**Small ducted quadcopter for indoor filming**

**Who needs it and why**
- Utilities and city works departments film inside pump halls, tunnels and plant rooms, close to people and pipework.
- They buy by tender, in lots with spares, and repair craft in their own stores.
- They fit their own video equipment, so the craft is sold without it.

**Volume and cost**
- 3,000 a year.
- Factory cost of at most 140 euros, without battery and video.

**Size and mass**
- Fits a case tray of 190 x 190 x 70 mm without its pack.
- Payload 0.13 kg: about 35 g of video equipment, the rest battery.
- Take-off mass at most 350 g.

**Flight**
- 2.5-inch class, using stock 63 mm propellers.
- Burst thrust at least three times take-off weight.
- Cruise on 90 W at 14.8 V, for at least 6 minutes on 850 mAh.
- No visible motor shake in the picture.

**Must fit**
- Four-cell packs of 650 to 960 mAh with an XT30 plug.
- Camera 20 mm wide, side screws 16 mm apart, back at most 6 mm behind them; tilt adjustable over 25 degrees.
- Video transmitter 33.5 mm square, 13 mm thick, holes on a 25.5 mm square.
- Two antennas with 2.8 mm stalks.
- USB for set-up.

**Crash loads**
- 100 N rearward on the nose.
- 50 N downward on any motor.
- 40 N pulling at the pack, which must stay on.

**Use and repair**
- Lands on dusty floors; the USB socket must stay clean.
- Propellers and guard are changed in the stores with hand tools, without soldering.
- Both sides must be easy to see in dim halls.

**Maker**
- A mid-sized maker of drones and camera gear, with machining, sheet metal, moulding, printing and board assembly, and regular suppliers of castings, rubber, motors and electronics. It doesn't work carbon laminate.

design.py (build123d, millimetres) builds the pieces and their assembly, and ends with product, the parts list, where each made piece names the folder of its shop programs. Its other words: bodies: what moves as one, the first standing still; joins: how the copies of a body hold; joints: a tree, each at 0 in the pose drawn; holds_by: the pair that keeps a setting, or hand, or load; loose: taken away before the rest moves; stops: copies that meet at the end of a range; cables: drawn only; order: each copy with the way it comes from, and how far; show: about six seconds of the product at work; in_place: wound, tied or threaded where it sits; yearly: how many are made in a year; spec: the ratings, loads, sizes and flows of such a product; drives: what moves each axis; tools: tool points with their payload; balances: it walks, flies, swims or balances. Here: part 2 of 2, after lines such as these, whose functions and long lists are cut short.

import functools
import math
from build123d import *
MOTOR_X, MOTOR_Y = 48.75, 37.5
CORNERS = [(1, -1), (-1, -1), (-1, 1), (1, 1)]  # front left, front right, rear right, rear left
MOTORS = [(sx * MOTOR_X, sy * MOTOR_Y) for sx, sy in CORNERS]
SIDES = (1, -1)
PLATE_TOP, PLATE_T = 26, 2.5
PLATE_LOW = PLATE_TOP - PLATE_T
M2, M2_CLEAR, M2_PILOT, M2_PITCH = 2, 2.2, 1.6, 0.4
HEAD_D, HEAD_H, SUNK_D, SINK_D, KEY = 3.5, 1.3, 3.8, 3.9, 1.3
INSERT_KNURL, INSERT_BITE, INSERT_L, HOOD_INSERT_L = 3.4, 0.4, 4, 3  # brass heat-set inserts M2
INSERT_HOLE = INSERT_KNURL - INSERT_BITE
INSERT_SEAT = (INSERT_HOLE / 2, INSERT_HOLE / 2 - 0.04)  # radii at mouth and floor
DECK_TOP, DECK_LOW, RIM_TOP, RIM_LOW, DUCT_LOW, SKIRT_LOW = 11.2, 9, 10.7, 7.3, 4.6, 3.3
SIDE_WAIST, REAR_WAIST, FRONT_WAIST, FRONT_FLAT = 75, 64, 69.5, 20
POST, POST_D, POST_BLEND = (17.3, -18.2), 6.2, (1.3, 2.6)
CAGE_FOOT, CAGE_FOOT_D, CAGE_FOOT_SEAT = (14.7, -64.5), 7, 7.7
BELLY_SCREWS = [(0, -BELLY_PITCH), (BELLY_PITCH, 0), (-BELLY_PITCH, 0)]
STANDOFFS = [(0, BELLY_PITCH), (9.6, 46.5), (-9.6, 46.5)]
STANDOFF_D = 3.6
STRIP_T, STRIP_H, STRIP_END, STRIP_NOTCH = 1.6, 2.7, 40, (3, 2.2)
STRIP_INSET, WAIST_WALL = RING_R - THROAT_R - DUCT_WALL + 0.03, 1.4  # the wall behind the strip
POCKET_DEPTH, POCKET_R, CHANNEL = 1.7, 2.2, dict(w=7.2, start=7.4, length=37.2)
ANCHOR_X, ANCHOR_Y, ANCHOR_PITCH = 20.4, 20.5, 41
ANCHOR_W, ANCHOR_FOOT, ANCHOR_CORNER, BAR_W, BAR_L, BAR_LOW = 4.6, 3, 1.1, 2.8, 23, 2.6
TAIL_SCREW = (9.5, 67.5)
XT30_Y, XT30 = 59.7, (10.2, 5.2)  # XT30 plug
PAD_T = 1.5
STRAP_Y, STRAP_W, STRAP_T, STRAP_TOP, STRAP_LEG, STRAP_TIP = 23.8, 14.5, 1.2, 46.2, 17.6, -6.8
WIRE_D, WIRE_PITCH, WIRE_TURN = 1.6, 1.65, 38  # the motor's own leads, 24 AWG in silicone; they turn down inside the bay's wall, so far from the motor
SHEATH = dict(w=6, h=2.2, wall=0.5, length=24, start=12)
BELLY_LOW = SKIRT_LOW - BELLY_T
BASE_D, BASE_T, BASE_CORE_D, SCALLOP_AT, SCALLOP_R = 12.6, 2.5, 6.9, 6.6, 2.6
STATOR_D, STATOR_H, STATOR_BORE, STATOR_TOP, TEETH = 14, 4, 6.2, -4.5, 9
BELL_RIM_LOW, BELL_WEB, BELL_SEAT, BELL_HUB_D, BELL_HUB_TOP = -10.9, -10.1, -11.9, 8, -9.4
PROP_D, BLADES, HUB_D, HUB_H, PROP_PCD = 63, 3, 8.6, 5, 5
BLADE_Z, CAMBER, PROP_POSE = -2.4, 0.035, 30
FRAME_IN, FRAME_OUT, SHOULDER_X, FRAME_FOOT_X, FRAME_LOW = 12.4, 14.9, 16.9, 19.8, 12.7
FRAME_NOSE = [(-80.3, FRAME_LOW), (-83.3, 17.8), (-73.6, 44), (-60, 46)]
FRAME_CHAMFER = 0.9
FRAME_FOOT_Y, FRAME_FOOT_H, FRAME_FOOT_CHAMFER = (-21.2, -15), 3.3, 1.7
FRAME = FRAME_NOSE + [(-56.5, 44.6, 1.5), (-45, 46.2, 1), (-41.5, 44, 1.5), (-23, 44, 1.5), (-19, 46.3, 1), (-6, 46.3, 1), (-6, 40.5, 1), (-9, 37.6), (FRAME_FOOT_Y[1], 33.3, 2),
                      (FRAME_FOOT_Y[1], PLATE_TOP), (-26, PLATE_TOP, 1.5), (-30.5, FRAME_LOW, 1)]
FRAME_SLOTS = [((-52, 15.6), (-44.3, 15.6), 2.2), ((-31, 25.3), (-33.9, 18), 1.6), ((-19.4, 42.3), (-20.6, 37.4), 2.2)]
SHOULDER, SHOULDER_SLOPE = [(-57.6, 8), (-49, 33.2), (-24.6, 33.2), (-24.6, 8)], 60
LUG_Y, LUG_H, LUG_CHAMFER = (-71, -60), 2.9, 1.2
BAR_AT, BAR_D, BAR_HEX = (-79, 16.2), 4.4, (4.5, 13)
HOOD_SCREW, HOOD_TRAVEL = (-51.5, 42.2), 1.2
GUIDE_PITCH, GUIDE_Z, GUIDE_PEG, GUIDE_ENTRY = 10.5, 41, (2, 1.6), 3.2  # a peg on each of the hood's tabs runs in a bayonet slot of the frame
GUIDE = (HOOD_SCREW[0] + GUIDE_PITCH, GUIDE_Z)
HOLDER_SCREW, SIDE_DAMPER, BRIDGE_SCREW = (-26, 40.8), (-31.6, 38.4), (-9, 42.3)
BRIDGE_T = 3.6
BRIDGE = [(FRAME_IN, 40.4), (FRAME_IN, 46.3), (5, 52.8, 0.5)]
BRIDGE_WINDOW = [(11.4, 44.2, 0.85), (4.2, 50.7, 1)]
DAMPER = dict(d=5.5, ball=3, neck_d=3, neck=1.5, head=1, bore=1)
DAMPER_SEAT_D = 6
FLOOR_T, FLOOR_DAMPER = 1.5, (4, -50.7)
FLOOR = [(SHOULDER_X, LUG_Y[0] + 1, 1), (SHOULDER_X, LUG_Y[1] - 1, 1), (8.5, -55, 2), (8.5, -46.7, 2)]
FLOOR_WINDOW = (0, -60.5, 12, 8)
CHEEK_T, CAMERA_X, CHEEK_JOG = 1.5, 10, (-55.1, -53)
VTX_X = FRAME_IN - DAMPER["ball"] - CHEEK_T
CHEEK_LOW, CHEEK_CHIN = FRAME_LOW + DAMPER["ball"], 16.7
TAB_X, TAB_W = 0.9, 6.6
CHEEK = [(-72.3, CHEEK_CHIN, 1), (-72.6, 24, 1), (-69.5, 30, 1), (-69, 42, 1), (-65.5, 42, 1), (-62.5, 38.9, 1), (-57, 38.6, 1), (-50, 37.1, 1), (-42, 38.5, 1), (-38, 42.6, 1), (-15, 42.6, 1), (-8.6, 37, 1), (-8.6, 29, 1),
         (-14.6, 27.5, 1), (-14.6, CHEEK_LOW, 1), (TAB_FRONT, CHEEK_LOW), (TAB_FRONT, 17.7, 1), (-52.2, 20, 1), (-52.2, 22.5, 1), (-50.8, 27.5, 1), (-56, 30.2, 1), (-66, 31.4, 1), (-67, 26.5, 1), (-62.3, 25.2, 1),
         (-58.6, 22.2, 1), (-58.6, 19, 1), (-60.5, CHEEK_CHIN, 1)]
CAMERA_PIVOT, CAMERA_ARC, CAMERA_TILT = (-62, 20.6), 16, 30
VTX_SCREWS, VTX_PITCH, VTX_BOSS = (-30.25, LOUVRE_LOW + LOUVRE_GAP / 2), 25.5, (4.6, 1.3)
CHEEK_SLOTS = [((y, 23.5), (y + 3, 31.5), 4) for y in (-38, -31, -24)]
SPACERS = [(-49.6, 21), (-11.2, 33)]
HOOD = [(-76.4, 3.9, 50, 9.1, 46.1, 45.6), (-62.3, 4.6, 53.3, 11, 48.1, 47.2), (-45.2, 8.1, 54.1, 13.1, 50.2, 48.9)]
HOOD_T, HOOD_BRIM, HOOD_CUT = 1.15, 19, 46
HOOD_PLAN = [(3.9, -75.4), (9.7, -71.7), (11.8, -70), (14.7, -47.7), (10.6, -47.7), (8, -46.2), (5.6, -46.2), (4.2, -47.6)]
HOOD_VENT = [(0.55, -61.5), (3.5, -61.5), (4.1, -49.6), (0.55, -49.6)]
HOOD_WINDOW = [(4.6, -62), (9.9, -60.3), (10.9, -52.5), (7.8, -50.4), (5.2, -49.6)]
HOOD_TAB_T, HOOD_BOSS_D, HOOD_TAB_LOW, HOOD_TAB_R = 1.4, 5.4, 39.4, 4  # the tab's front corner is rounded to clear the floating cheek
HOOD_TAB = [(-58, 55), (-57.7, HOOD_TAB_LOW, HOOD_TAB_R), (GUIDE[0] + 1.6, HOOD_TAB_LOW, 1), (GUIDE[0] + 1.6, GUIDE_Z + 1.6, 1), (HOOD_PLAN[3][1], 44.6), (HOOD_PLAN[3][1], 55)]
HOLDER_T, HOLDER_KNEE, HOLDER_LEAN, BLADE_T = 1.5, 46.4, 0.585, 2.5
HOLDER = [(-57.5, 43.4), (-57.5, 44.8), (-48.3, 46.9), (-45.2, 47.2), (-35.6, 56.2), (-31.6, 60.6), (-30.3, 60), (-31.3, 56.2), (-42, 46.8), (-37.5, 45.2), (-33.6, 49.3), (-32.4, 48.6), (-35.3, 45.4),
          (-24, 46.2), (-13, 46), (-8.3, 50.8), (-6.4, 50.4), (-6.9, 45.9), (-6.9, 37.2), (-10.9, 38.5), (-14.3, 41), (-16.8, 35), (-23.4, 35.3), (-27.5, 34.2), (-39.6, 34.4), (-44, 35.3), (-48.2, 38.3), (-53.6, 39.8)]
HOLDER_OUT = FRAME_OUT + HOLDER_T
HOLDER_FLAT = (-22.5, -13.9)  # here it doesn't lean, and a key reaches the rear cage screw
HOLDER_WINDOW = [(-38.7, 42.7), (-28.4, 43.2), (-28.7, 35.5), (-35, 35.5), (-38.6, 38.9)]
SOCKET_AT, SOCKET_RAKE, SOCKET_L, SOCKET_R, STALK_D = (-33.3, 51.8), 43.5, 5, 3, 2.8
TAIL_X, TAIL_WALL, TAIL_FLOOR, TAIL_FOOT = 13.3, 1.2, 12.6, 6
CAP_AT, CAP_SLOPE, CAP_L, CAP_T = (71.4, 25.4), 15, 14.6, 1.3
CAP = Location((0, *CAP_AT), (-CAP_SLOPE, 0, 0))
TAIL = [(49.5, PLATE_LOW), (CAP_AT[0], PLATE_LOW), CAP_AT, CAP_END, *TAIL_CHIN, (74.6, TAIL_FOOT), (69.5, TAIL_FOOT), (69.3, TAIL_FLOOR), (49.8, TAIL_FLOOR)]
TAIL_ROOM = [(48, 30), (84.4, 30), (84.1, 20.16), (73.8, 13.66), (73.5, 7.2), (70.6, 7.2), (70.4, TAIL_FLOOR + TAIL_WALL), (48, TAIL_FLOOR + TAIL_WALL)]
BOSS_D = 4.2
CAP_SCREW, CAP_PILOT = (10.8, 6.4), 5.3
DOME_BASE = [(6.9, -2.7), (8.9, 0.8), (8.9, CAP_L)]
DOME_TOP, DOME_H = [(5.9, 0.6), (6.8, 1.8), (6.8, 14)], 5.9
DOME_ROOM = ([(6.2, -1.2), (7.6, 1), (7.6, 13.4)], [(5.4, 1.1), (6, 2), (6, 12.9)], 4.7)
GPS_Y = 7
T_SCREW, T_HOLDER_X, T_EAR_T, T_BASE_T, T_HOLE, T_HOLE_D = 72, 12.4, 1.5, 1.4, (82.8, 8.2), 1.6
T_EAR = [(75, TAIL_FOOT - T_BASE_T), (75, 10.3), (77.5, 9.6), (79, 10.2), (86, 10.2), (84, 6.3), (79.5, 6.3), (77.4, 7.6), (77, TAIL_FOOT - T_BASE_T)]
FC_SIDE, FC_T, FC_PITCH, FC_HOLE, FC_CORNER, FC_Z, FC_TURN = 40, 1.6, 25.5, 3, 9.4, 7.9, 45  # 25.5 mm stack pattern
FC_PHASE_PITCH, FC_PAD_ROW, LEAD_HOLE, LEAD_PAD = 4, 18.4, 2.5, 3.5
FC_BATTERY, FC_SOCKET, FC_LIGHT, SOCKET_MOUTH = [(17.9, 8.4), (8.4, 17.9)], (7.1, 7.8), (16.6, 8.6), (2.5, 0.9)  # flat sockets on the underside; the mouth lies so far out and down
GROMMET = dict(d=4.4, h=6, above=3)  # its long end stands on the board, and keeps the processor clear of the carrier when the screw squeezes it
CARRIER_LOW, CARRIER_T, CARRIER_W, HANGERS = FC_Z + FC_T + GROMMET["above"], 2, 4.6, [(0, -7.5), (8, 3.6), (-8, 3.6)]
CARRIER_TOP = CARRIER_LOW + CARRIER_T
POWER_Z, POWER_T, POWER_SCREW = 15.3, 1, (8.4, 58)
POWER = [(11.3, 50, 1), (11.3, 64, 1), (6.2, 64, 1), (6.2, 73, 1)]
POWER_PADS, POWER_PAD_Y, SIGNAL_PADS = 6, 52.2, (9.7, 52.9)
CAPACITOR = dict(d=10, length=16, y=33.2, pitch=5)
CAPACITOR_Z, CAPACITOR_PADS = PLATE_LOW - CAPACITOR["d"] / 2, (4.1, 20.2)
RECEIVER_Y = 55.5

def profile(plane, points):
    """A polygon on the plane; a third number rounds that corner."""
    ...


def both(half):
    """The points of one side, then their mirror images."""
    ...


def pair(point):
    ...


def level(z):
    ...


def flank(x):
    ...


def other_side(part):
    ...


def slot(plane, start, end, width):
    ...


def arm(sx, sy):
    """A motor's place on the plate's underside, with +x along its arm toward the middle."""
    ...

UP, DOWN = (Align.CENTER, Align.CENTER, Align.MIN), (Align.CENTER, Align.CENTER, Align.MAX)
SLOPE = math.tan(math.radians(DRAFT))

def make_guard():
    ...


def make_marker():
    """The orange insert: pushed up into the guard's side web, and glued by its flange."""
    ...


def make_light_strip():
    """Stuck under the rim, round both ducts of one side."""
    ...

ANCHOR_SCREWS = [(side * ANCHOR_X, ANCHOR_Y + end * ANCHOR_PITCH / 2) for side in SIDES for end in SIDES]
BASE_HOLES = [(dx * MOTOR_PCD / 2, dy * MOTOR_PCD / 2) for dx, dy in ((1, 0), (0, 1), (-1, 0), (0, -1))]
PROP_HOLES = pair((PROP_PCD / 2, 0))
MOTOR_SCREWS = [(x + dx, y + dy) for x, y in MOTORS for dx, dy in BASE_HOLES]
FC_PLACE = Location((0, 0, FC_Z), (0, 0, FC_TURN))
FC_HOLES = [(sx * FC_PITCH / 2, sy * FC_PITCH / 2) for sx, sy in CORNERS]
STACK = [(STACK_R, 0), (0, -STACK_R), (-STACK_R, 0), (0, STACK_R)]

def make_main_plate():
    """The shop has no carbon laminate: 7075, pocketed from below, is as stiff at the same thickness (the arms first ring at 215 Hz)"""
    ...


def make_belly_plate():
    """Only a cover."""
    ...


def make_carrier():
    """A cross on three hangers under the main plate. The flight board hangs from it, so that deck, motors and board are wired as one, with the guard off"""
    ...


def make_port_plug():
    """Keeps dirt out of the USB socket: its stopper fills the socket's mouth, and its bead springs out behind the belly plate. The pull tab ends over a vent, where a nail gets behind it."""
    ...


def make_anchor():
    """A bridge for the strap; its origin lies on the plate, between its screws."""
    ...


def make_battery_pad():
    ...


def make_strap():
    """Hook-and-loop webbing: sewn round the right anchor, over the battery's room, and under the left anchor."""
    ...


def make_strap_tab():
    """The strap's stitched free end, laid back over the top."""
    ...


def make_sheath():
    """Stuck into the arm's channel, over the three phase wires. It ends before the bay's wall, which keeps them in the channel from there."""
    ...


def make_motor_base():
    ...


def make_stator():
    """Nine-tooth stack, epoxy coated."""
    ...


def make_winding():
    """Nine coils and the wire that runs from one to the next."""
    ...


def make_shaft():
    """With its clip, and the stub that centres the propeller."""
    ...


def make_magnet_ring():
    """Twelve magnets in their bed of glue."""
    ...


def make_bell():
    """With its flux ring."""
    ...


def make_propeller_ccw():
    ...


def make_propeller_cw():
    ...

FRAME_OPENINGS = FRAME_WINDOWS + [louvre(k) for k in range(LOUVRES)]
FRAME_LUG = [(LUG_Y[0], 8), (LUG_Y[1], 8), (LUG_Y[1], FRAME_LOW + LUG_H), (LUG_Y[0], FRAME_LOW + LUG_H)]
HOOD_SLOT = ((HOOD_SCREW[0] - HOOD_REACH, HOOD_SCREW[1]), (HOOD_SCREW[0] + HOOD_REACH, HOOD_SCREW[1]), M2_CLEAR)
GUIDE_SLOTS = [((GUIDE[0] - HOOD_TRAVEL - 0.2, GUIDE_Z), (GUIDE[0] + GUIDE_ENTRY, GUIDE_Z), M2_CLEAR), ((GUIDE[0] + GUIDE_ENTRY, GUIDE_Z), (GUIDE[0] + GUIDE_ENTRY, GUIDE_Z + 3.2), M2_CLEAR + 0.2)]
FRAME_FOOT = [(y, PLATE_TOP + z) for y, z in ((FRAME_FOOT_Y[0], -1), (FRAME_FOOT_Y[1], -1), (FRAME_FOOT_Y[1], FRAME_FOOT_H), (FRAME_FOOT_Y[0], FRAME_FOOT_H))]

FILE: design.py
@functools.cache
def make_left_frame():
    with BuildPart() as shoulder:
        extrude(profile(flank(FRAME_OUT), [(SHOULDER[0][0], 8), SHOULDER[1], (0, SHOULDER[2][1]), (0, 8)]), amount=SHOULDER_X - FRAME_OUT, dir=(1, 0, 0), taper=SHOULDER_SLOPE)
        split(bisect_by=Plane.XZ.offset(-SHOULDER[2][0]))
    with BuildPart() as lug:
        extrude(profile(flank(FRAME_OUT), FRAME_LUG), amount=SHOULDER_X - FRAME_OUT, dir=(1, 0, 0))
        chamfer(lug.edges().group_by(Axis.X)[-1], LUG_CHAMFER)
    with BuildPart() as foot:
        extrude(profile(flank(FRAME_OUT), FRAME_FOOT), amount=FRAME_FOOT_X - FRAME_OUT, dir=(1, 0, 0))
        chamfer(foot.edges().group_by(Axis.X)[-1].filter_by(Axis.Z), FRAME_FOOT_CHAMFER)
    with BuildPart() as frame:
        extrude(profile(flank(FRAME_IN), [(-90, 5), (0, 5), (0, 50), (-90, 50)]), amount=FRAME_OUT - FRAME_IN, dir=(1, 0, 0))
        add([shoulder.part, lug.part, foot.part])
        extrude(profile(flank(FRAME_IN), FRAME), amount=10, dir=(1, 0, 0), mode=Mode.INTERSECT)
        nose = [e for e in frame.edges() if all(abs(v.X - FRAME_OUT) < 0.01 and any(math.dist((v.Y, v.Z), p) < 0.01 for p in FRAME_NOSE) for v in e.vertices())]
        chamfer(nose, FRAME_CHAMFER)
        for opening in FRAME_OPENINGS:
            extrude(profile(flank(FRAME_IN), [(*p, 1.1) for p in opening]), amount=10, dir=(1, 0, 0), mode=Mode.SUBTRACT)
        for start, end, width in FRAME_SLOTS + GUIDE_SLOTS + [HOOD_SLOT]:
            extrude(slot(flank(FRAME_IN), start, end, width), amount=10, mode=Mode.SUBTRACT)
        with Locations(flank(FRAME_OUT)):
            with Locations(BAR_AT):
                Hole(M2_CLEAR / 2)
            with Locations(HOLDER_SCREW):
                Hole(M2 / 2)
            with Locations(SIDE_DAMPER):
                CounterBoreHole(DAMPER["neck_d"] / 2, DAMPER_SEAT_D / 2, DAMPER["head"])
            with Locations(BRIDGE_SCREW):
                CounterSinkHole(M2_CLEAR / 2, SINK_D / 2, counter_sink_angle=90)
        with Locations((*POST, PLATE_TOP)):
            Cylinder(M2_CLEAR / 2, FRAME_FOOT_H, align=UP, mode=Mode.SUBTRACT)
        with Locations((*CAGE_FOOT, FRAME_LOW)):
            Cylinder(M2 / 2, LUG_H, align=UP, mode=Mode.SUBTRACT)
    return frame.part


def make_right_frame():
    return other_side(make_left_frame())


TAP_DEPTH, DRILL_DEPTH = 4.6, 5.8


def make_front_bar():
    """Hexagon bar, turned round at its ends."""
    across, length = BAR_HEX
    with BuildPart() as bar:
        half = [(0, FRAME_IN), (BAR_D / 2 - 0.2, FRAME_IN), (BAR_D / 2, FRAME_IN - 0.2), (BAR_D / 2, length / 2 + 0.6), (BAR_D / 2 + 0.6, length / 2)]
        revolve(profile(Plane.XZ, half + [(r, -z) for r, z in reversed(half)]), Axis.Z)
        with BuildSketch():
            RegularPolygon(across / 2, 6, major_radius=False)
        extrude(amount=FRAME_IN, both=True, mode=Mode.INTERSECT)
        with Locations(Pos(0, 0, FRAME_IN), Location((0, 0, -FRAME_IN), (180, 0, 0))):
            Cylinder(M2 / 2, TAP_DEPTH, align=DOWN, mode=Mode.SUBTRACT)
            Cylinder(M2_PILOT / 2, DRILL_DEPTH, align=DOWN, mode=Mode.SUBTRACT)
    return bar.part


def make_rear_bridge():
    with BuildPart() as bridge:
        face = Plane.XZ.offset(-BRIDGE_SCREW[0])
        extrude(profile(face, both(BRIDGE)), amount=BRIDGE_T / 2, both=True)
        extrude(profile(face, both(BRIDGE_WINDOW)), amount=BRIDGE_T / 2, both=True, mode=Mode.SUBTRACT)
        with Locations(*[Plane((side * FRAME_IN, *BRIDGE_SCREW), z_dir=(side, 0, 0)) for side in SIDES]):
            Cylinder(M2 / 2, TAP_DEPTH, align=DOWN, mode=Mode.SUBTRACT)
            Cylinder(M2_PILOT / 2, DRILL_DEPTH, align=DOWN, mode=Mode.SUBTRACT)
    return bridge.part


def make_floor_plate():
    with BuildPart() as floor:
        extrude(profile(Plane.XY, both(FLOOR)), amount=FLOOR_T, dir=(0, 0, 1))
        with BuildSketch():
            with Locations(FLOOR_WINDOW[:2]):
                RectangleRounded(*FLOOR_WINDOW[2:], 2)
            with Locations(*pair(CAGE_FOOT)):
                Circle(M2_CLEAR / 2)
            with Locations(*pair(FLOOR_DAMPER)):
                Circle(DAMPER["neck_d"] / 2)
        extrude(amount=FLOOR_T, mode=Mode.SUBTRACT)
    return floor.part


def post(length):
    """Round, drilled through and tapped M2 from both ends."""
    with BuildPart() as part:
        Cylinder(STANDOFF_D / 2, length, align=UP)
        chamfer(part.edges().filter_by(GeomType.CIRCLE), 0.2)
        with Locations(Pos(0, 0, length), Rot(180, 0, 0)):
            Cylinder(M2 / 2, min(TAP_DEPTH + 0.4, length / 2 - 0.2), align=DOWN, mode=Mode.SUBTRACT)
        Hole(M2_PILOT / 2)
    return part.part


def make_standoff():
    return post(PLATE_LOW - DECK_TOP)


def make_hanger():
    return post(PLATE_LOW - CARRIER_TOP)


def make_spacer():
    return post(2 * VTX_X)


def cheek_plan(thick):
    """Seen from above: the cheek steps in from the camera's width to the transmitter's."""
    inner = [(CAMERA_X, -120), (CAMERA_X, CHEEK_JOG[0]), (VTX_X, CHEEK_JOG[1]), (VTX_X, 40)]
    return inner + [(x + thick, y + 0.7 * thick / CHEEK_T) for x, y in reversed(inner)]


def behind_camera(plan):
    """A plan at the pivot's height, drawn up and down along the camera's back at full tilt."""
    lean = math.radians(CAMERA_TILT)
    with BuildPart() as body:
        extrude(profile(level(CAMERA_PIVOT[1]), plan), amount=50, dir=(0, math.sin(lean), math.cos(lean)), both=True)
    return body.part


def tilt_slot(x, width):
    with BuildSketch() as sketch:
        SlotArc(CenterArc(CAMERA_PIVOT, CAMERA_ARC, 90 - CAMERA_TILT, CAMERA_TILT, mode=Mode.PRIVATE), width)
    return flank(x) * sketch.sketch


@functools.cache
def make_left_cheek():
    outer = CAMERA_X + CHEEK_T
    with BuildPart() as cheek:
        add(behind_camera(cheek_plan(CHEEK_T)))
        with BuildSketch(Plane.YZ):
            add(profile(Plane.XY, CHEEK))
            for start, end, width in CHEEK_SLOTS:
                add(slot(Plane.XY, start, end, width), mode=Mode.SUBTRACT)
            with Locations(CAMERA_PIVOT, *SPACERS):
                Circle(M2_CLEAR / 2, mode=Mode.SUBTRACT)
            with Locations(SIDE_DAMPER):
                Circle(DAMPER["neck_d"] / 2, mode=Mode.SUBTRACT)
        extrude(amount=FRAME_IN, mode=Mode.INTERSECT)
        extrude(tilt_slot(outer, M2_CLEAR), amount=CHEEK_T, dir=(-1, 0, 0), mode=Mode.SUBTRACT)
        # bosses hold the transmitter clear of the dampers' heads
        with Locations(flank(VTX_X)), Locations(VTX_SCREWS), GridLocations(VTX_PITCH, 0, 2, 1):
            Cone(VTX_BOSS[0] / 2 - 0.05, VTX_BOSS[0] / 2, VTX_BOSS[1], align=DOWN)
            Cylinder(M2_CLEAR / 2, 2 * CHEEK_T + 1, mode=Mode.SUBTRACT)
        # the tab that stands on a damper
        with BuildSketch(flank(VTX_X)):
            with Locations((FLOOR_DAMPER[1], CHEEK_LOW + DAMPER["neck"] / 2)):
                Rectangle(TAB_W, DAMPER["neck"])
        extrude(amount=TAB_X - VTX_X, taper=0.5)
        with Locations((*FLOOR_DAMPER, CHEEK_LOW)):
            Cylinder(DAMPER["neck_d"] / 2, DAMPER["neck"], align=UP, mode=Mode.SUBTRACT)
    return cheek.part


def make_right_cheek():
    return other_side(make_left_cheek())


def make_damper():
    """Silicone damping ball; its origin lies in the middle."""
    r, ball, neck = DAMPER["d"] / 2, DAMPER["ball"] / 2, DAMPER["neck_d"] / 2
    head = ball + DAMPER["neck"]
    half = [(DAMPER["bore"] / 2, head + DAMPER["head"]), (r, head + DAMPER["head"], 0.5), (r, head), (neck, head), (neck, ball), (r, ball, 0.9)]
    with BuildPart() as damper:
        revolve(profile(Plane.XZ, half + [(p[0], -p[1], *p[2:]) for p in reversed(half)]), Axis.Z)
    return damper.part


def under_hood(depth):
    """All that lies more than depth under the hood's outer face."""
    sections = []
    for y, crown_x, crown_z, shoulder_x, shoulder_z, brim_z in HOOD:
        half = [(HOOD_BRIM, 30), (HOOD_BRIM, brim_z - depth), (shoulder_x - depth / 3, shoulder_z - depth), (crown_x - depth / 3, crown_z - depth)]
        sections.append(profile(Plane.XZ.offset(-y), both(half)))
    with BuildPart() as body:
        loft(sections, ruled=True)
    return body.part


def beside_tab():
    """All that lies inboard of the left tab, whose inner face has draft."""
    lean = [(FRAME_IN - HOOD_TAB_T + (HOOD_SCREW[1] + 2 - z) * SLOPE / 2, z) for z in (20, 70)]
    with BuildPart() as body:
        extrude(profile(Plane.XZ, lean + [(0, 70), (0, 20)]), amount=90, both=True)
    return body.part


def hood_seat():
    """The hole for the left insert."""
    with BuildPart() as seat:
        with Locations(flank(FRAME_IN)), Locations(HOOD_SCREW):
            Cone(*INSERT_SEAT[::-1], HOOD_INSERT_L + 0.1, align=DOWN)
    return seat.part


def make_hood():
    with BuildPart() as tab:
        extrude(profile(flank(FRAME_IN), HOOD_TAB), amount=3, dir=(-1, 0, 0))
        add(beside_tab(), mode=Mode.SUBTRACT)
        # the insert's boss runs up to the skin
        y, r = HOOD_SCREW[0], HOOD_BOSS_D / 2
        boss = [(y - r - 0.2, 55), (y - r, HOOD_TAB_LOW, r - 0.2), (y + r, HOOD_TAB_LOW, r - 0.2), (y + r + 0.2, 55)]
        extrude(profile(flank(FRAME_IN), boss), amount=HOOD_INSERT_L, dir=(-1, 0, 0))
        extrude(profile(Plane.XZ, [(FRAME_IN - HOOD_INSERT_L + (HOOD_SCREW[1] + 2 - z) * SLOPE * 0.6, z) for z in (HOOD_SCREW[1] + 2, 30)] + [(0, 30)]), amount=90, both=True, mode=Mode.SUBTRACT)
        add(under_hood(-10).cut(under_hood(HOOD_T / 2)), mode=Mode.SUBTRACT)
        with Locations(flank(FRAME_IN)), Locations(GUIDE):
            Cylinder(GUIDE_PEG[0] / 2, GUIDE_PEG[1], align=UP)
        chamfer(tab.edges().group_by(Axis.X)[-1], 0.3)
        add(hood_seat(), mode=Mode.SUBTRACT)
    with BuildPart() as hood:
        add(under_hood(0))
        add(under_hood(HOOD_T), mode=Mode.SUBTRACT)
        extrude(profile(level(35), both(HOOD_PLAN)), amount=25, dir=(0, 0, 1), mode=Mode.INTERSECT)
        add([tab.part, other_side(tab.part)])
        for opening in (HOOD_VENT, HOOD_WINDOW):
            for side in SIDES:
                extrude(profile(level(HOOD_CUT), [(side * x, y, 0.3) for x, y in opening]), amount=12, dir=(0, 0, 1), mode=Mode.SUBTRACT)
    return hood.part


def holder_x(z):
    """The middle of the antenna holder's leaning part at that height."""
    return FRAME_OUT + BLADE_T / 2 + (z - HOLDER_KNEE) * HOLDER_LEAN


STALK = Plane(Location((holder_x(SOCKET_AT[1]), *SOCKET_AT), (-SOCKET_RAKE, 0, 0)))  # square to the mould's pull


@functools.cache
def make_left_holder():
    """A panel on the frame, with a leaning blade and a socket for an antenna's stalk, and a fin behind."""
    top, knee = 62, HOLDER_KNEE - (BLADE_T - HOLDER_T) / HOLDER_LEAN
    section = [(FRAME_OUT, 30), (FRAME_OUT, HOLDER_KNEE), (holder_x(top) - BLADE_T / 2, top), (holder_x(top) + BLADE_T / 2, top), (HOLDER_OUT, knee), (HOLDER_OUT, 30)]
    with BuildPart() as holder:
        extrude(profile(Plane.XZ, section), amount=90, both=True)
        extrude(profile(Plane.YZ, HOLDER), amount=40, dir=(1, 0, 0), mode=Mode.INTERSECT)
        extrude(profile(flank(FRAME_OUT), [(*p, 0.5) for p in HOLDER_WINDOW]), amount=3, dir=(1, 0, 0), mode=Mode.SUBTRACT)
        extrude(slot(flank(FRAME_OUT), *FRAME_SLOTS[-1]), amount=3, mode=Mode.SUBTRACT)
        extrude(slot(flank(FRAME_OUT), *HOOD_SLOT), amount=3, mode=Mode.SUBTRACT)
        with Locations(flank(HOLDER_OUT)):
            with Locations(HOLDER_SCREW):
                Hole(M2_CLEAR / 2, 3)
            with Locations((sum(HOLDER_FLAT) / 2, HOLDER_KNEE)):
                Box(HOLDER_FLAT[1] - HOLDER_FLAT[0], 10, 3, align=UP, mode=Mode.SUBTRACT)
        with BuildSketch(STALK):
            RegularPolygon(SOCKET_R, 6, rotation=30)
        extrude(amount=SOCKET_L / 2, both=True)
        with Locations(STALK):
            Cylinder(STALK_D / 2, SOCKET_L + 2, mode=Mode.SUBTRACT)
    return holder.part


def make_right_holder():
    return other_side(make_left_holder())


# ---------------------------------------------------------------- tail
def tail_body(outline, inset):
    """A side view, between flanks that lean out toward the top."""
    with BuildPart() as body:
        extrude(profile(Plane.YZ, outline), amount=TAIL_X + 1, both=True)
        extrude(profile(Plane.XZ, both([(TAIL_X - inset + (z - PLATE_LOW) * SLOPE, z) for z in (0, 32)])), amount=100, both=True, mode=Mode.INTERSECT)
    return body.part


def tail_moulding():
    with BuildPart() as room:
        add(tail_body(TAIL_ROOM, TAIL_WALL))
        # bosses, each joined to the nearest wall
        for side in SIDES:
            for (x, y), low, width in ((TAIL_SCREW, TAIL_FLOOR, BOSS_D + 0.4), ((CAP_SCREW[0], CAP_AT[0] + CAP_SCREW[1] - 0.7), TAIL_FOOT, BOSS_D + 1.2)):
                extrude(slot(level(low), (side * x, y), (side * (x + 4), y), width), amount=30 - low, taper=0.6, mode=Mode.SUBTRACT)
        with Locations((0, T_SCREW, TAIL_FOOT)):
            Cone(BOSS_D / 2 + 0.1, BOSS_D / 2, 7.8, align=UP, mode=Mode.SUBTRACT)
    with BuildPart() as tail:
        add(tail_body(TAIL, 0))
        add(room.part, mode=Mode.SUBTRACT)
        with Locations(*pair((*POWER_SCREW, DECK_TOP))):
            Cylinder(BOSS_D / 2, POWER_Z - DECK_TOP, align=UP)
            Cylinder(M2_PILOT / 2, POWER_Z - DECK_TOP, align=UP, mode=Mode.SUBTRACT)
        with BuildSketch(level(TAIL_FLOOR)):  # room for the pins and the diodes under the power board
            with Locations((0, XT30_Y + 1.2)):
                RectangleRounded(XT30[0], XT30[1] + 3.4, 1)
            with Locations((0, POWER_PAD_Y + 0.8)):
                RectangleRounded(2 * POWER_PADS + 4, 3.6, 1)
        extrude(amount=TAIL_WALL, mode=Mode.SUBTRACT)
        with Locations(*pair((*TAIL_SCREW, PLATE_LOW)), Location((0, T_SCREW, TAIL_FOOT), (180, 0, 0))):
            Cylinder(M2_PILOT / 2, 6.5, align=DOWN, mode=Mode.SUBTRACT)
    return tail.part


def make_tail():
    with BuildPart() as tail:
        add(tail_moulding())
        with Locations(*[CAP * Pos(*p) for p in pair(CAP_SCREW)]):
            Cylinder(M2_PILOT / 2, CAP_PILOT, align=DOWN, mode=Mode.SUBTRACT)
    return tail.part


def make_cap():
    """The tail's lid, with a dome over the satellite antenna."""
    with BuildPart() as cap:
        extrude(profile(Plane.XY, both([(TAIL_X, 0), (TAIL_X, CAP_L)])), amount=CAP_T, dir=(0, 0, 1))
        fillet(cap.edges().filter_by(Axis.Y).group_by(Axis.Z)[-1], 0.7)
        loft([profile(Plane.XY, both(DOME_BASE)), profile(level(DOME_H), both(DOME_TOP))], ruled=True)
        fillet(cap.edges().group_by(Axis.Z)[-1], 0.4)
        loft([profile(Plane.XY, both(DOME_ROOM[0])), profile(level(DOME_ROOM[2]), both(DOME_ROOM[1]))], ruled=True, mode=Mode.SUBTRACT)
        with Locations(*pair((*CAP_SCREW, CAP_T))):
            CounterSinkHole(M2_CLEAR / 2, SINK_D / 2, depth=CAP_T, counter_sink_angle=90)
    return cap.part


def make_t_holder():
    """Two ears for the receiver's T antenna, on a strip under the tail's foot."""
    low = TAIL_FOOT - T_BASE_T
    with BuildPart() as holder:
        extrude(profile(level(low), both([(T_HOLDER_X, 69.6, 1), (T_HOLDER_X, T_EAR[-1][0])])), amount=T_BASE_T, dir=(0, 0, 1))
        for side in SIDES:
            extrude(profile(flank(side * T_HOLDER_X), T_EAR), amount=T_EAR_T, dir=(-side, 0, 0))
        with Locations(Plane.YZ), Locations(T_HOLE):
            Hole(T_HOLE_D / 2)
        with Locations((0, T_SCREW, TAIL_FOOT)):
            Hole(M2_CLEAR / 2)
    return holder.part


# ---------------------------------------------------------------- boards and electric parts
def fc_outline():
    half, cut = FC_SIDE / 2, FC_SIDE / 2 - FC_CORNER
    return both([(cut, -half), (half, -cut), (half, cut), (cut, half)])


def make_flight_board():
    with BuildPart() as board:
        extrude(profile(Plane.XY, fc_outline()), amount=FC_T, dir=(0, 0, 1))
        with Locations(*FC_HOLES):
            Hole(FC_HOLE / 2)
        with Locations(*FC_BATTERY):
            Hole(LEAD_HOLE / 2)
    return board.part


def make_power_board():
    with BuildPart() as board:
        extrude(profile(Plane.XY, both(POWER)), amount=POWER_T, dir=(0, 0, 1))
        with Locations(*pair(POWER_SCREW)):
            Hole(M2_CLEAR / 2)
        with Locations(*pair((POWER_PADS, POWER_PAD_Y))):
            Hole(LEAD_HOLE / 2)
    return board.part


def make_capacitor():
    with BuildPart() as can:
        Cylinder(CAPACITOR["d"] / 2, CAPACITOR["length"], align=UP)
        fillet(can.edges().filter_by(GeomType.CIRCLE), 0.5)
    return can.part


def make_gps():
    """Ceramic patch on its board; the origin lies on the patch."""
    with BuildPart() as gps:
        Box(10, 10, 3, align=DOWN)
        with Locations((0, 0, -3)):
            Box(12, 12, 1.6, align=DOWN)
    return gps.part


def make_receiver():
    with BuildPart() as receiver:
        Box(10, 10, 1, align=UP)
        with Locations((0, 1, 1)):
            Box(6, 5, 1, align=UP)
        with Locations((2.5, -3.5, 1)):
            Box(3, 2, 2, align=UP)
    return receiver.part

def make_grommet():
    """Its origin lies in the middle of its groove."""
    with BuildPart() as grommet:
        with Locations((0, 0, FC_T / 2 + GROMMET["above"])):
            Cylinder(GROMMET["d"] / 2, GROMMET["h"], align=DOWN)
        Cylinder(GROMMET["d"] / 2, FC_T, mode=Mode.SUBTRACT)
        Cylinder(FC_HOLE / 2, FC_T)
        Hole(M2 / 2 + 0.05)
    return grommet.part


# ---------------------------------------------------------------- fasteners
def make_button_screw(length):
    with BuildPart() as screw:
        with BuildSketch(Plane.XZ):
            with BuildLine():
                Polyline((1, HEAD_H), (0, HEAD_H), (0, -length), (0.8, -length), (M2 / 2, 0.2 - length), (M2 / 2, 0), (HEAD_D / 2, 0), (HEAD_D / 2, 0.35))
                RadiusArc((1, HEAD_H), (HEAD_D / 2, 0.35), 1.3)
            make_face()
        revolve(axis=Axis.Z)
        with BuildSketch(level(HEAD_H)):
            RegularPolygon(KEY / 2, 6, major_radius=False)
        extrude(amount=-0.9, mode=Mode.SUBTRACT)
    return screw.part


def make_sunk_screw(length):
    neck = (SUNK_D - M2) / 2 + (SINK_D - SUNK_D) / 2
    with BuildPart() as screw:
        revolve(profile(Plane.XZ, [(0, 0), (SUNK_D / 2, 0), (SUNK_D / 2, (SUNK_D - SINK_D) / 2), (M2 / 2, -neck), (M2 / 2, 0.2 - length), (0.8, -length), (0, -length)]), Axis.Z)
        with BuildSketch():
            RegularPolygon(KEY / 2, 6, major_radius=False)
        extrude(amount=-0.8, mode=Mode.SUBTRACT)
    return screw.part


def make_insert(length):
    """Drawn at the size of its hole: the knurl, which lies melted into the plastic, is left undrawn"""
    with BuildPart() as insert:
        Cylinder(INSERT_HOLE / 2, length, align=DOWN)
        Hole(M2 / 2)
    return insert.part


# ---------------------------------------------------------------- places
def upward(x, y, z):
    """For a screw that goes in from below."""
    return Location((x, y, z), (180, 0, 0))


def sideways(side, x, y, z):
    """For a screw that goes in from that side."""
    return Location((side * x, y, z), (0, side * 90, 0))


BASES = [Pos(x, y, PLATE_LOW) for x, y in MOTORS]
ROTORS = [base * Rot(0, 0, PROP_POSE) for base in BASES]
PROPELLERS = [rotor * Pos(0, 0, BELL_SEAT) for rotor in ROTORS]
RECEIVER = Location((0, RECEIVER_Y, DECK_LOW), (180, 0, 0))  # under the guard's deck, antenna to the rear, away from the boards and the satellite module

if __name__ == "__main__":
    marker, strip, anchor, sheath, damper, grommet = make_marker(), make_light_strip(), make_anchor(), make_sheath(), make_damper(), make_grommet()
    standoff, hanger, spacer, insert, hood_insert = make_standoff(), make_hanger(), make_spacer(), make_insert(INSERT_L), make_insert(HOOD_INSERT_L)
    base, stator, winding, shaft, magnets, bell = make_motor_base(), make_stator(), make_winding(), make_shaft(), make_magnet_ring(), make_bell()
    cw, ccw = make_propeller_cw(), make_propeller_ccw()
    button = {length: make_button_screw(length) for length in (4, 5, 6, 7, 8, 10)}
    sunk = {length: make_sunk_screw(length) for length in (6, 14)}
    assembly = Compound(children=[
        Location() * make_guard(),  # Guard-1
        *[Rot(0, 0, turn) * marker for turn in (0, 180)],  # Marker
        *[Rot(0, 0, turn) * strip for turn in (0, 180)],  # Light strip
        *[Pos(x, y, PLATE_LOW) * insert for x, y in pair(POST)],  # Post insert
        *[upward(x, y, SKIRT_LOW) * insert for x, y in BELLY_SCREWS],  # Belly insert
        *[Pos(x, y, DECK_TOP) * standoff for x, y in STANDOFFS],  # Standoff
        *[upward(x, y, DECK_LOW) * button[6] for x, y in STANDOFFS[1:]],  # Standoff screw
        Location() * make_belly_plate(),  # Belly plate-1
        Location((0, 0, BELLY_LOW), (0, 0, FC_TURN)) * make_port_plug(),  # Port plug-1
        *[upward(x, y, BELLY_LOW) * sunk[6] for x, y in BELLY_SCREWS],  # Belly screw
        upward(*STANDOFFS[0], BELLY_LOW) * sunk[14],  # Long screw-1
        *[Pos(x, y, CARRIER_TOP) * hanger for x, y in HANGERS],  # Hanger
        Pos(0, 0, CARRIER_LOW) * make_carrier(),  # Carrier-1
        *[upward(x, y, CARRIER_LOW) * sunk[6] for x, y in HANGERS],  # Carrier screw
        *[Pos(x, y, FC_Z + FC_T / 2) * grommet for x, y in STACK],  # Grommet
        *[upward(x, y, CARRIER_LOW - GROMMET["h"]) * button[8] for x, y in STACK],  # Stack screw
        FC_PLACE * make_flight_board(),  # Flight board-1
        Location() * make_main_plate(),  # Main plate-1
        *[Pos(x, y, PLATE_TOP) * sunk[6] for x, y in STANDOFFS + HANGERS],  # Plate screw
        *[Location((side * ANCHOR_X, ANCHOR_Y, PLATE_TOP), (0, 0, 90 - side * 90)) * anchor for side in SIDES],  # Anchor
        *[Pos(x, y, PLATE_TOP + ANCHOR_FOOT) * button[6] for x, y in ANCHOR_SCREWS],  # Anchor screw
        Pos(0, 0, PLATE_TOP) * make_battery_pad(),  # Battery pad-1
        Location() * make_strap(),  # Strap-1
        Location() * make_strap_tab(),  # Strap tab-1
        *[arm(*corner) * Pos(SHEATH["start"], 0, POCKET_DEPTH) * sheath for corner in CORNERS],  # Sheath
        *[place * base for place in BASES],  # Motor base
        *[Pos(x, y, PLATE_TOP) * button[5] for x, y in MOTOR_SCREWS],  # Motor screw
        *[place * stator for place in BASES],  # Stator
        *[place * winding for place in BASES],  # Winding
        *[place * shaft for place in ROTORS],  # Shaft
        *[place * bell for place in ROTORS],  # Bell
        *[place * magnets for place in ROTORS],  # Magnet ring
        *[place * cw for place in PROPELLERS[0::2]],  # Propeller CW
        *[place * ccw for place in PROPELLERS[1::2]],  # Propeller CCW
        *[place * upward(x, y, -HUB_H) * button[7] for place in PROPELLERS for x, y in PROP_HOLES],  # Propeller screw
        Location() * make_left_frame(),  # Left frame-1
        Location() * make_right_frame(),  # Right frame-1
        sideways(1, 0, *BAR_AT) * make_front_bar(),  # Front bar-1
        *[sideways(side, FRAME_OUT, *BAR_AT) * button[6] for side in SIDES],  # Bar screw
        Location() * make_rear_bridge(),  # Rear bridge-1
        *[sideways(side, FRAME_OUT, *BRIDGE_SCREW) * sunk[6] for side in SIDES],  # Bridge screw
        Pos(0, 0, DECK_TOP) * make_floor_plate(),  # Floor plate-1
        *[upward(x, y, CAGE_FOOT_SEAT) * button[8] for x, y in pair(CAGE_FOOT)],  # Front cage screw
        *[Pos(x, y, PLATE_TOP + FRAME_FOOT_H) * button[10] for x, y in pair(POST)],  # Rear cage screw
        Location() * make_left_cheek(),  # Left cheek-1
        Location() * make_right_cheek(),  # Right cheek-1
        *[sideways(1, -VTX_X, y, z) * spacer for y, z in SPACERS],  # Spacer
        *[sideways(side, VTX_X + CHEEK_T, y, z) * button[5] for side in SIDES for y, z in SPACERS],  # Spacer screw
        *[sideways(side, FRAME_IN - DAMPER["ball"] / 2, *SIDE_DAMPER) * damper for side in SIDES],  # Side damper
        *[Pos(x, y, FRAME_LOW + DAMPER["ball"] / 2) * damper for x, y in pair(FLOOR_DAMPER)],  # Floor damper
        Location() * make_hood(),  # Hood-1
        *[sideways(side, HOLDER_OUT, *HOOD_SCREW) * button[7] for side in SIDES],  # Hood screw
        *[sideways(side, FRAME_IN, *HOOD_SCREW) * hood_insert for side in SIDES],  # Hood insert
        Location() * make_left_holder(),  # Left antenna holder-1
        Location() * make_right_holder(),  # Right antenna holder-1
        *[sideways(side, HOLDER_OUT, *HOLDER_SCREW) * button[4] for side in SIDES],  # Holder screw
        Location() * make_tail(),  # Tail-1
        *[Pos(x, y, PLATE_TOP) * button[8] for x, y in pair(TAIL_SCREW)],  # Tail screw
        CAP * make_cap(),  # Cap-1
        *[CAP * Pos(x, y, CAP_T) * sunk[6] for x, y in pair(CAP_SCREW)],  # Cap screw
        CAP * Pos(0, GPS_Y, DOME_ROOM[2]) * make_gps(),  # Satellite module-1
        RECEIVER * make_receiver(),  # Receiver-1
        Location() * make_t_holder(),  # T antenna holder-1
        upward(0, T_SCREW, TAIL_FOOT - T_BASE_T) * button[6],  # T holder screw-1
        Pos(0, 0, POWER_Z) * make_power_board(),  # Power board-1
        *[Pos(x, y, POWER_Z + POWER_T) * button[5] for x, y in pair(POWER_SCREW)],  # Board screw
        Location((0, CAPACITOR["y"], CAPACITOR_Z), (-90, 0, 0)) * make_capacitor(),  # Capacitor-1
    ])

# ---------------------------------------------------------------- product
def copies(name, count, first=1):
    return [f"{name}-{k}" for k in range(first, first + count)]


def screw(kind, length, start=0.0, pitch=M2_PITCH):
    return {"bought": f"{kind} M2x{length}", "material": "steel", "finish": "nickel", "threads": [{"male": True, "d": M2, "pitch": pitch, "from": [0, 0, start], "to": [0, 0, -length]}]}


def thread(start, end):
    return {"male": False, "d": M2, "pitch": M2_PITCH, "from": list(start), "to": list(end)}


def made(folder, material, finish):
    return {"folder": folder, "material": material, "finish": finish}


def put(names, way=None, travel=20):
    step = {"put": [names] if isinstance(names, str) else names}
    return step | {"from": list(way), "travel": travel} if way else step


def cable(d, finish, *points):
    return {"d": d, "finish": finish, "through": [["frame", list(at), list(way)] for at, way in points]}


def on_board(u, v):
    return tuple((FC_PLACE * Pos(u, v, FC_T)).position)


def plugged(turn, at, facing):
    """A lead's end in a socket under the flight board."""
    socket = FC_PLACE * Rot(0, 0, turn) * Location((*at, 0), (0, 0, facing))
    return (socket * Pos(SOCKET_MOUTH[0], 0, -SOCKET_MOUTH[1])).position, -socket.x_axis.direction


# a dry locking patch, since liquid threadlocker cracks polycarbonate
BUTTON, SUNK, FORMING = "button head socket screw with locking patch", "countersunk socket screw with locking patch", "thread-forming screw for plastics"
ALLOY, BLACK, ANODISED, CARBON = "aluminium 7075-T6", "#1c1c1e plastic", "#1e1e20 anodised", "#262628 plastic"
ABOVE, BELOW, LEFT, RIGHT = (0, 0, 1), (0, 0, -1), (1, 0, 0), (-1, 0, 0)
CAP_UP = (0, math.sin(math.radians(CAP_SLOPE)), math.cos(math.radians(CAP_SLOPE)))
ROTOR_NAMES = ["front left rotor", "front right rotor", "rear right rotor", "rear left rotor"]
PROPELLER_NAMES = ["Propeller CW-1", "Propeller CCW-1", "Propeller CW-2", "Propeller CCW-2"]
SPIN = [-1, 1, -1, 1]
MOTOR = "brushless outrunner motor 1404, 4600 rpm/V, 16.8 V 12 A, dynamically balanced"
PROPELLER, SMOKE = "three-blade propeller 63 mm, pitch 43, T mount 1.5", "#26262a clear"
MOTOR_PARTS = ["Motor base", "Stator", "Winding", "Shaft", "Bell", "Magnet ring"]
DAMPING = {"bought": "silicone damping ball 5.5 x 8", "material": "silicone", "finish": "#2a2a2c rubber"}
STRAP = "hook-and-loop battery strap 15 x 150"


def heat_set(length):
    return {"bought": f"heat-set insert M2 x {length}, {INSERT_KNURL} over the knurl", "material": "brass", "finish": "brass", "threads": [thread((0, 0, 0), (0, 0, -length))]}


def phase_wires(corner):
    """From the winding, up through the base's scallop, along the arm's channel and down through the three holes of the board's edge that faces this motor."""
    along = arm(*corner)
    inward = along.x_axis.direction
    edge = Rot(0, 0, math.degrees(math.atan2(corner[1], corner[0])))
    z = POCKET_DEPTH / 2
    wires = []
    for k in (-1, 0, 1):
        def at(r, height):
            return (along * Pos(r, WIRE_PITCH * k, height)).position
        pad = (edge * Pos(FC_PAD_ROW, -FC_PHASE_PITCH * k, FC_Z + FC_T)).position
        aside = pad - at(WIRE_TURN + 4.6, FC_Z + FC_T - PLATE_LOW)
        wires.append(cable(WIRE_D, "black rubber", (at(5, -3.1), inward + Vector(0, 0, 0.7)), (at(SHEATH["start"] + 0.5, z), inward), (at(WIRE_TURN, z), inward),
                           (at(WIRE_TURN + 6, -2.5) + aside * 0.15, aside + inward * 10 + Vector(0, 0, -17)), (pad, aside - inward * 10 + Vector(0, 0, -39))))
    return wires


def round_battery_lead(side):
    """A signal lead's way from the tail: over the battery lead, round its outer side, and down behind the flight board."""
    return [((side * 6.2, 46, 21.6), FORWARD), ((side * 8.8, 37, 18.4), (0, -1, -0.6)), ((side * 6, 28, 14.4), (-side * 0.35, -1, -0.45)), ((side * 4.6, 23.4, 9.2), (0, -0.25, -1))]


FORWARD = (0, -1, 0)
POWER_TOP = POWER_Z + POWER_T
GPS_PADS = tuple((CAP * Pos(-4, GPS_Y - 5, DOME_ROOM[2] - 4.6)).position)
RECEIVER_PADS = tuple((RECEIVER * Pos(-3, 4.5, 1.5)).position)
LIGHT_TURNS = (270, 90)

# Supply: a four-cell pack, 14.8 V (16.8 V full), on the XT30 plug of the power board; pulling that plug is the stop. A cruise takes 6 A, and full throttle 10 A a motor.
# Battery rail, laid for the motors' peak of 4 x 12 = 48 A: power board (surge diode, current shunts) -> two 14 AWG leads in thin FEP -> flight board (470 uF) -> four bridges of 30 V 35 A switches -> three 24 AWG silicone wires to each motor.
# As on all such craft this rail has no fuse, whose blowing would drop it: the processor holds the pack to the plug's 30 A after one second and to its continuous 15 A after a time that the heat test sets, and a motor's controller cuts it when its back EMF stops.
# 12 V, 20 mA, from a linear regulator: the four gate drivers, and so all gates.
# 5 V, 1.5 A, from the step-down converter: both light strips, each on its own lead, and the buzzer.
# 4.5 V, 0.25 A, through one diode from 5 V and one from USB, which feeds nothing else: satellite module, receiver, and the 3.3 V of processors, inertial sensor and log.
# The power board's signal lead carries 5 V, the buzzer's switched return and the shunts' reading. The front socket, behind a 2 A fuse, is left free for a video transmitter.
# The motors have no brake or encoder: their controllers sense back EMF and brake through the bridges.
# Phase, battery and capacitor leads are soldered from the board's open underside before the deck meets the guard. All other leads end in keyed plugs under the board, behind the belly plate.
# The plugs have two ways for the lights, three for the power board, four for satellite module and receiver (one pin-out), and five for video. A TVS array guards the USB pair at its socket.
# A lead of several cores is drawn as one
CABLES = [wire for corner in CORNERS for wire in phase_wires(corner)]
CABLES += [cable(2.4, colour, ((side * POWER_PADS, POWER_PAD_Y, POWER_TOP + 1.2), FORWARD), ((side * 6.4, 45, 18), FORWARD), ((side * 6.5, 29.8, 18), FORWARD), (on_board(*pad), (0, -0.4, -1)))
           for side, colour, pad in zip(SIDES, ("red plastic", "black plastic"), FC_BATTERY)]
CABLES += [cable(1.1, colour, ((side * CAPACITOR["pitch"] / 2, CAPACITOR["y"], CAPACITOR_Z), FORWARD), ((side * 2.7, 27.5, CAPACITOR_Z), (side * 0.1, -1, 0)),
                 ((side * CAPACITOR_PADS[0], CAPACITOR_PADS[1], FC_Z + FC_T), BELOW)) for side, colour in zip(SIDES, ("red rubber", "black rubber"))]
CABLES += [cable(1.2, "white rubber", (GPS_PADS, (-0.2, -0.8, -1)), ((-6, 66, 22), FORWARD), *round_battery_lead(-1), ((-5, 18.3, 5.2), (0, -1, 0)), plugged(0, FC_SOCKET, 90))]
CABLES += [cable(1, "black rubber", ((*SIGNAL_PADS, POWER_TOP), (-0.5, -0.3, 1)), *round_battery_lead(1), ((7.8, 18.6, 4.6), (0.9, -1, -0.1)), ((15, 10.6, 4.8), (0.4, -1, 0.1)), plugged(270, FC_SOCKET, 90))]
CABLES += [cable(1.2, "yellow rubber", (RECEIVER_PADS, FORWARD), ((-7, 30, 6), (-0.3, -1, -0.1)), ((-17, 13, 4.6), (-1, -1.1, 0)), ((-24, 1, 4.6), FORWARD), ((-17.6, -5.3, 5), (1, 0, 0.3)), plugged(90, FC_SOCKET, 90))]
CABLES += [cable(1, "red rubber", ((side * (SIDE_WAIST - STRIP_INSET), 0, RIM_LOW - STRIP_H / 2 - 0.2), (-side, 0, 0)), ((side * 52, -side * 0.8, 7), (-side, -side * 0.1, 0)), ((side * 41.6, -side * 2.85, 7.6), (-side, -side * 0.18, 0)),
                 ((side * 30, -side * 6.6, 7.4), (-side, -side * 0.5, 0)), plugged(turn, FC_LIGHT, 0)) for side, turn in zip(SIDES, LIGHT_TURNS)]

product = {
    "name": "2.5-inch ducted cinewhoop quadcopter",
    "yearly": 3000,
    "pieces": {
        "Guard": made("guard", "PC", "#161618 plastic"),
        "Marker": made("marker", "PC", "#f07a3c plastic"),
        "Light strip": {"bought": "self-adhesive COB LED strip 2.7 x 1.6, 5 V 1.5 W", "material": "polyimide", "finish": "#5c7a36 plastic", "grams": 1.3},
        "Post insert": heat_set(INSERT_L),
        "Belly insert": heat_set(INSERT_L),
        "Standoff": made("standoff", "aluminium 6061-T6", ANODISED),
        "Standoff screw": screw(BUTTON, 6),
        "Belly plate": made("belly_plate", "phenolic laminate", CARBON),
        "Port plug": made("port_plug", "silicone", "#1c1c1e rubber"),
        "Belly screw": screw(SUNK, 6, -1),
        "Long screw": screw(SUNK, 14, -1),
        "Hanger": made("hanger", "aluminium 6061-T6", ANODISED),
        "Carrier": made("carrier", "aluminium 6061-T6", ANODISED),
        "Carrier screw": screw(SUNK, 6, -1),
        "Grommet": {"bought": "flight board grommet M2 x 6, with a long and a short end", "material": "silicone", "finish": "#3a5fc0 rubber"},
        "Stack screw": screw(BUTTON, 8),
        "Flight board": made("flight_board", "FR4", "black plastic"),
        "Main plate": made("main_plate", ALLOY, "#262628 anodised"),
        "Plate screw": screw(SUNK, 6, -1),
        "Anchor": made("anchor", "aluminium 6061-T6", ANODISED),
        "Anchor screw": screw(BUTTON, 6),
        "Battery pad": made("battery_pad", "rubber EPDM", "#19191a rubber"),
        "Strap": {"bought": STRAP, "material": "fabric", "finish": "black fabric"},
        "Strap tab": {"bought": STRAP, "material": "leather", "finish": "#202022 rubber"},  # a synthetic leather
        "Sheath": made("sheath", "PVC", "black plastic"),
        "Motor base": {"bought": MOTOR, "material": "aluminium", "finish": ANODISED, "grams": 1.2, "threads": [thread((x, y, 0), (x, y, -BASE_T)) for x, y in BASE_HOLES]},
        "Stator": {"bought": MOTOR, "material": "electrical steel M270-35A", "finish": "#2f6b45 paint", "grams": 1.9},
        "Winding": {"bought": MOTOR, "material": "copper", "finish": "copper", "grams": 1.5},
        "Shaft": {"bought": MOTOR, "material": "stainless steel 420", "finish": "steel", "grams": 0.4},
        "Bell": {"bought": MOTOR, "material": "aluminium", "finish": ANODISED, "grams": 2.5, "threads": [thread((x, y, BELL_SEAT), (x, y, BELL_HUB_TOP)) for x, y in PROP_HOLES]},
        "Magnet ring": {"bought": MOTOR, "material": "NdFeB", "finish": "nickel", "grams": 1.6},
        "Motor screw": screw(BUTTON, 5),
        "Propeller CW": {"bought": f"{PROPELLER}, clockwise", "material": "PC", "finish": SMOKE},
        "Propeller CCW": {"bought": f"{PROPELLER}, anticlockwise", "material": "PC", "finish": SMOKE},
        "Propeller screw": screw(BUTTON, 7),
        "Left frame": made("left_frame", ALLOY, ANODISED),
        "Right frame": made("right_frame", ALLOY, ANODISED),
        "Front bar": made("front_bar", "aluminium 6061-T6", ANODISED),
        "Bar screw": screw(BUTTON, 6),
        "Rear bridge": made("rear_bridge", ALLOY, ANODISED),
        "Bridge screw": screw(SUNK, 6, -1),
        "Floor plate": made("floor_plate", "aluminium 5052-H32", ANODISED),
        "Front cage screw": screw(BUTTON, 8),
        "Rear cage screw": screw(BUTTON, 10),
        "Left cheek": made("left_cheek", "PA6-GF30", BLACK),
        "Right cheek": made("right_cheek", "PA6-GF30", BLACK),
        "Spacer": made("spacer", "aluminium 6061-T6", ANODISED),
        "Spacer screw": screw(BUTTON, 5),
        "Side damper": DAMPING,
        "Floor damper": DAMPING,
        "Hood": made("hood", "PC-ABS", "#2a2a2c plastic"),
        "Hood screw": screw(BUTTON, 7),
        "Hood insert": heat_set(HOOD_INSERT_L),
        "Left antenna holder": made("left_holder", "TPU", BLACK),
        "Right antenna holder": made("right_holder", "TPU", BLACK),
        "Holder screw": screw(BUTTON, 4),
        "Tail": made("tail", "PC-ABS", "#2a2a2c plastic"),
        "Tail screw": screw(FORMING, 8, pitch=-M2_PITCH),
        "Cap": made("cap", "PC-ABS", "#2a2a2c plastic"),
        "Cap screw": screw("countersunk " + FORMING, 6, -1, -M2_PITCH),
        "Satellite module": {"bought": "GNSS module M10 12 x 12 with patch antenna, 5 V 0.1 W", "material": "ceramic", "finish": "#c8b89a plastic", "grams": 2.3},
        "Receiver": {"bought": "2.4 GHz radio receiver 10 x 10 with chip antenna, 5 V 0.2 W", "material": "FR4", "finish": "green plastic", "grams": 0.5},
        "T antenna holder": made("t_holder", "TPU", "#2a2a2c plastic"),
        "T holder screw": screw(FORMING, 6, pitch=-M2_PITCH),
        "Power board": made("power_board", "FR4", "black plastic"),
        "Board screw": screw(FORMING, 5, pitch=-M2_PITCH),
        "Capacitor": {"bought": "electrolytic capacitor 470 uF 35 V low ESR 10 x 16", "material": "aluminium", "finish": "#20263a plastic", "grams": 1.9},
    },
    "bodies": {
        "frame": ["Guard-1"],
        **{name: [f"Shaft-{n}", f"Bell-{n}", f"Magnet ring-{n}", PROPELLER_NAMES[n - 1], *copies("Propeller screw", 2, 2 * n - 1)] for n, name in enumerate(ROTOR_NAMES, 1)},
        "hood": ["Hood-1", *copies("Hood insert", 2), *copies("Hood screw", 2)],
        "port plug": ["Port plug-1"],
    },
    "joins": [
        *[[name, "Guard-1", "press"] for name in copies("Post insert", 2) + copies("Belly insert", 3)],  # knurled, and melted in hot
        *[[name, "Guard-1", "glue"] for name in copies("Marker", 2) + copies("Light strip", 2)],
        *[[name, "Hood-1", "press"] for name in copies("Hood insert", 2)],  # likewise
        *[[name, "Main plate-1", "glue"] for name in copies("Sheath", 4) + ["Battery pad-1", "Capacitor-1"]],
        *[["Strap-1", name, "tie"] for name in copies("Anchor", 2)],  # sewn round the right bar, and closed round the left by its own hook and loop
        ["Satellite module-1", "Cap-1", "glue"],
        ["Receiver-1", "Guard-1", "glue"],
    ],
    "joints": [
        *[{"name": name, "type": "hinge", "on": "frame", "moves": name, "at": [x, y, PLATE_LOW + STATOR_TOP], "axis": [0, 0, 1]} for name, (x, y) in zip(ROTOR_NAMES, MOTORS)],
        {"name": "hood", "type": "slide", "on": "frame", "moves": "hood", "at": [0, *HOOD_SCREW], "axis": [0, 1, 0], "range": [-HOOD_TRAVEL, HOOD_TRAVEL], "holds_by": ["Hood-1", "Left frame-1"]},
        {"name": "port plug", "type": "slide", "on": "frame", "moves": "port plug", "at": [0, 0, BELLY_LOW], "axis": [0, 0, -1], "range": [0, 3], "loose": True},  # held in by its bead
    ],
    "stops": [{"joint": "hood", "at": end * HOOD_TRAVEL, "between": ["Hood screw-1", "Left frame-1"]} for end in SIDES],
    # 2.1 mN m/A at 6 A and 12 A; 45,000 rpm under load
    "drives": [{"joint": name, "by": [f"Stator-{n}", f"Bell-{n}"], "rated": 0.012, "peak": 0.025, "speed": 270000} for n, name in enumerate(ROTOR_NAMES, 1)],
    "tools": [{"on": "Battery pad-1", "at": [0, STRAP_Y, PLATE_TOP + PAD_T], "payload_kg": 0.13}],
    "balances": True,
    "cables": CABLES,
    "order": [
        {"group": "tail", "steps": [put("Tail-1"), put("Power board-1", ABOVE), put(copies("Board screw", 2), ABOVE), put("T antenna holder-1", BELOW), put("T holder screw-1", BELOW)]},
        {"group": "cap", "steps": [put("Cap-1"), put("Satellite module-1", [-v for v in CAP_UP])]},
        {"group": "carrier", "steps": [put("Carrier-1"), put(copies("Hanger", 3), ABOVE), put(copies("Carrier screw", 3), BELOW)]},
        {"group": "board", "steps": [put("Flight board-1"), put(copies("Grommet", 4), ABOVE)]},
        # the deck is built upside down, and ends wired and ready for test
        {"group": "deck", "steps": [put("Main plate-1"), *[put([f"{name}-{n}" for name in MOTOR_PARTS], BELOW) for n in range(1, 5)], put(copies("Motor screw", 16), ABOVE), put(copies("Sheath", 4), BELOW),
                                    put(copies("Anchor", 2), ABOVE), put(copies("Anchor screw", 4), ABOVE), put("@tail", BELOW), put(copies("Tail screw", 2), ABOVE),
                                    put("@cap", CAP_UP), put(copies("Cap screw", 2), CAP_UP), put(copies("Standoff", 3) + ["Capacitor-1"], BELOW), put("@carrier", BELOW), put(copies("Plate screw", 6), ABOVE),
                                    put("@board", BELOW), put(copies("Stack screw", 4), BELOW)]},
        {"group": "hood", "steps": [put("Hood-1"), put("Hood insert-1", LEFT), put("Hood insert-2", RIGHT)]},
        {"group": "cradle", "steps": [put("Left cheek-1"), put(copies("Spacer", 2), RIGHT), put(copies("Spacer screw", 2), LEFT), put("Right cheek-1", RIGHT), put(copies("Spacer screw", 2, 3), RIGHT),
                                      put("Side damper-1", LEFT), put("Side damper-2", RIGHT), put(copies("Floor damper", 2), BELOW), put("Floor plate-1", BELOW)]},
        {"group": "cage", "steps": [put("Left frame-1"), put(["Front bar-1", "Rear bridge-1"], RIGHT, 30), put(["Bar screw-1", "Bridge screw-1"], LEFT), put("@cradle", RIGHT, 40), put("Right frame-1", RIGHT),
                                    put(["Bar screw-2", "Bridge screw-2"], RIGHT)]},
        put("Guard-1"), put(copies("Post insert", 2), ABOVE), put(copies("Belly insert", 3), BELOW), put(copies("Marker", 2), BELOW), put(copies("Light strip", 2), BELOW), put("Receiver-1", BELOW),
        put("@deck", ABOVE, 30), put(copies("Standoff screw", 2), BELOW),
        put("Belly plate-1", BELOW), put(copies("Belly screw", 3) + ["Long screw-1"], BELOW), put("Port plug-1", BELOW),
        put("@cage", ABOVE, 40), put(copies("Front cage screw", 2), BELOW), put(copies("Rear cage screw", 2), ABOVE),
        {"put": ["@hood"], "path": [[0, GUIDE_ENTRY, 0], [0, 0, 20]]}, put("Left antenna holder-1", LEFT), put("Right antenna holder-1", RIGHT),
        put(["Holder screw-1", "Hood screw-1"], LEFT), put(["Holder screw-2", "Hood screw-2"], RIGHT),
        put(PROPELLER_NAMES, BELOW), put(copies("Propeller screw", 8), BELOW),
        put("Battery pad-1", ABOVE), {"put": ["Strap-1", "Strap tab-1"], "in_place": "threaded"},
    ],
    "show": [
        {"move": {"hood": -HOOD_TRAVEL}, "seconds": 0.5},
        {"light": True, "seconds": 0.5},
        {"move": {name: way * 360 for name, way in zip(ROTOR_NAMES, SPIN)}, "seconds": 1.5},
        {"move": {name: way * 1800 for name, way in zip(ROTOR_NAMES, SPIN)}, "seconds": 2, "steady": True},
        {"move": {name: way * 3240 + 360 for name, way in zip(ROTOR_NAMES, SPIN)}, "seconds": 1.5, "steady": True},
    ],
    "spec": {"size": [172, 170, 61], "grams": 165, "volts": 14.8, "watts": 90,
             "loads": [{"on": "Anchor-1", "newtons": 40, "way": [0, 0, 1]}, {"on": "Front bar-1", "newtons": 100, "way": [0, 1, 0]},
                       {"on": "Main plate-1", "newtons": 50, "way": [0, 0, -1], "at": [MOTOR_X, MOTOR_Y, PLATE_TOP]}]},
}
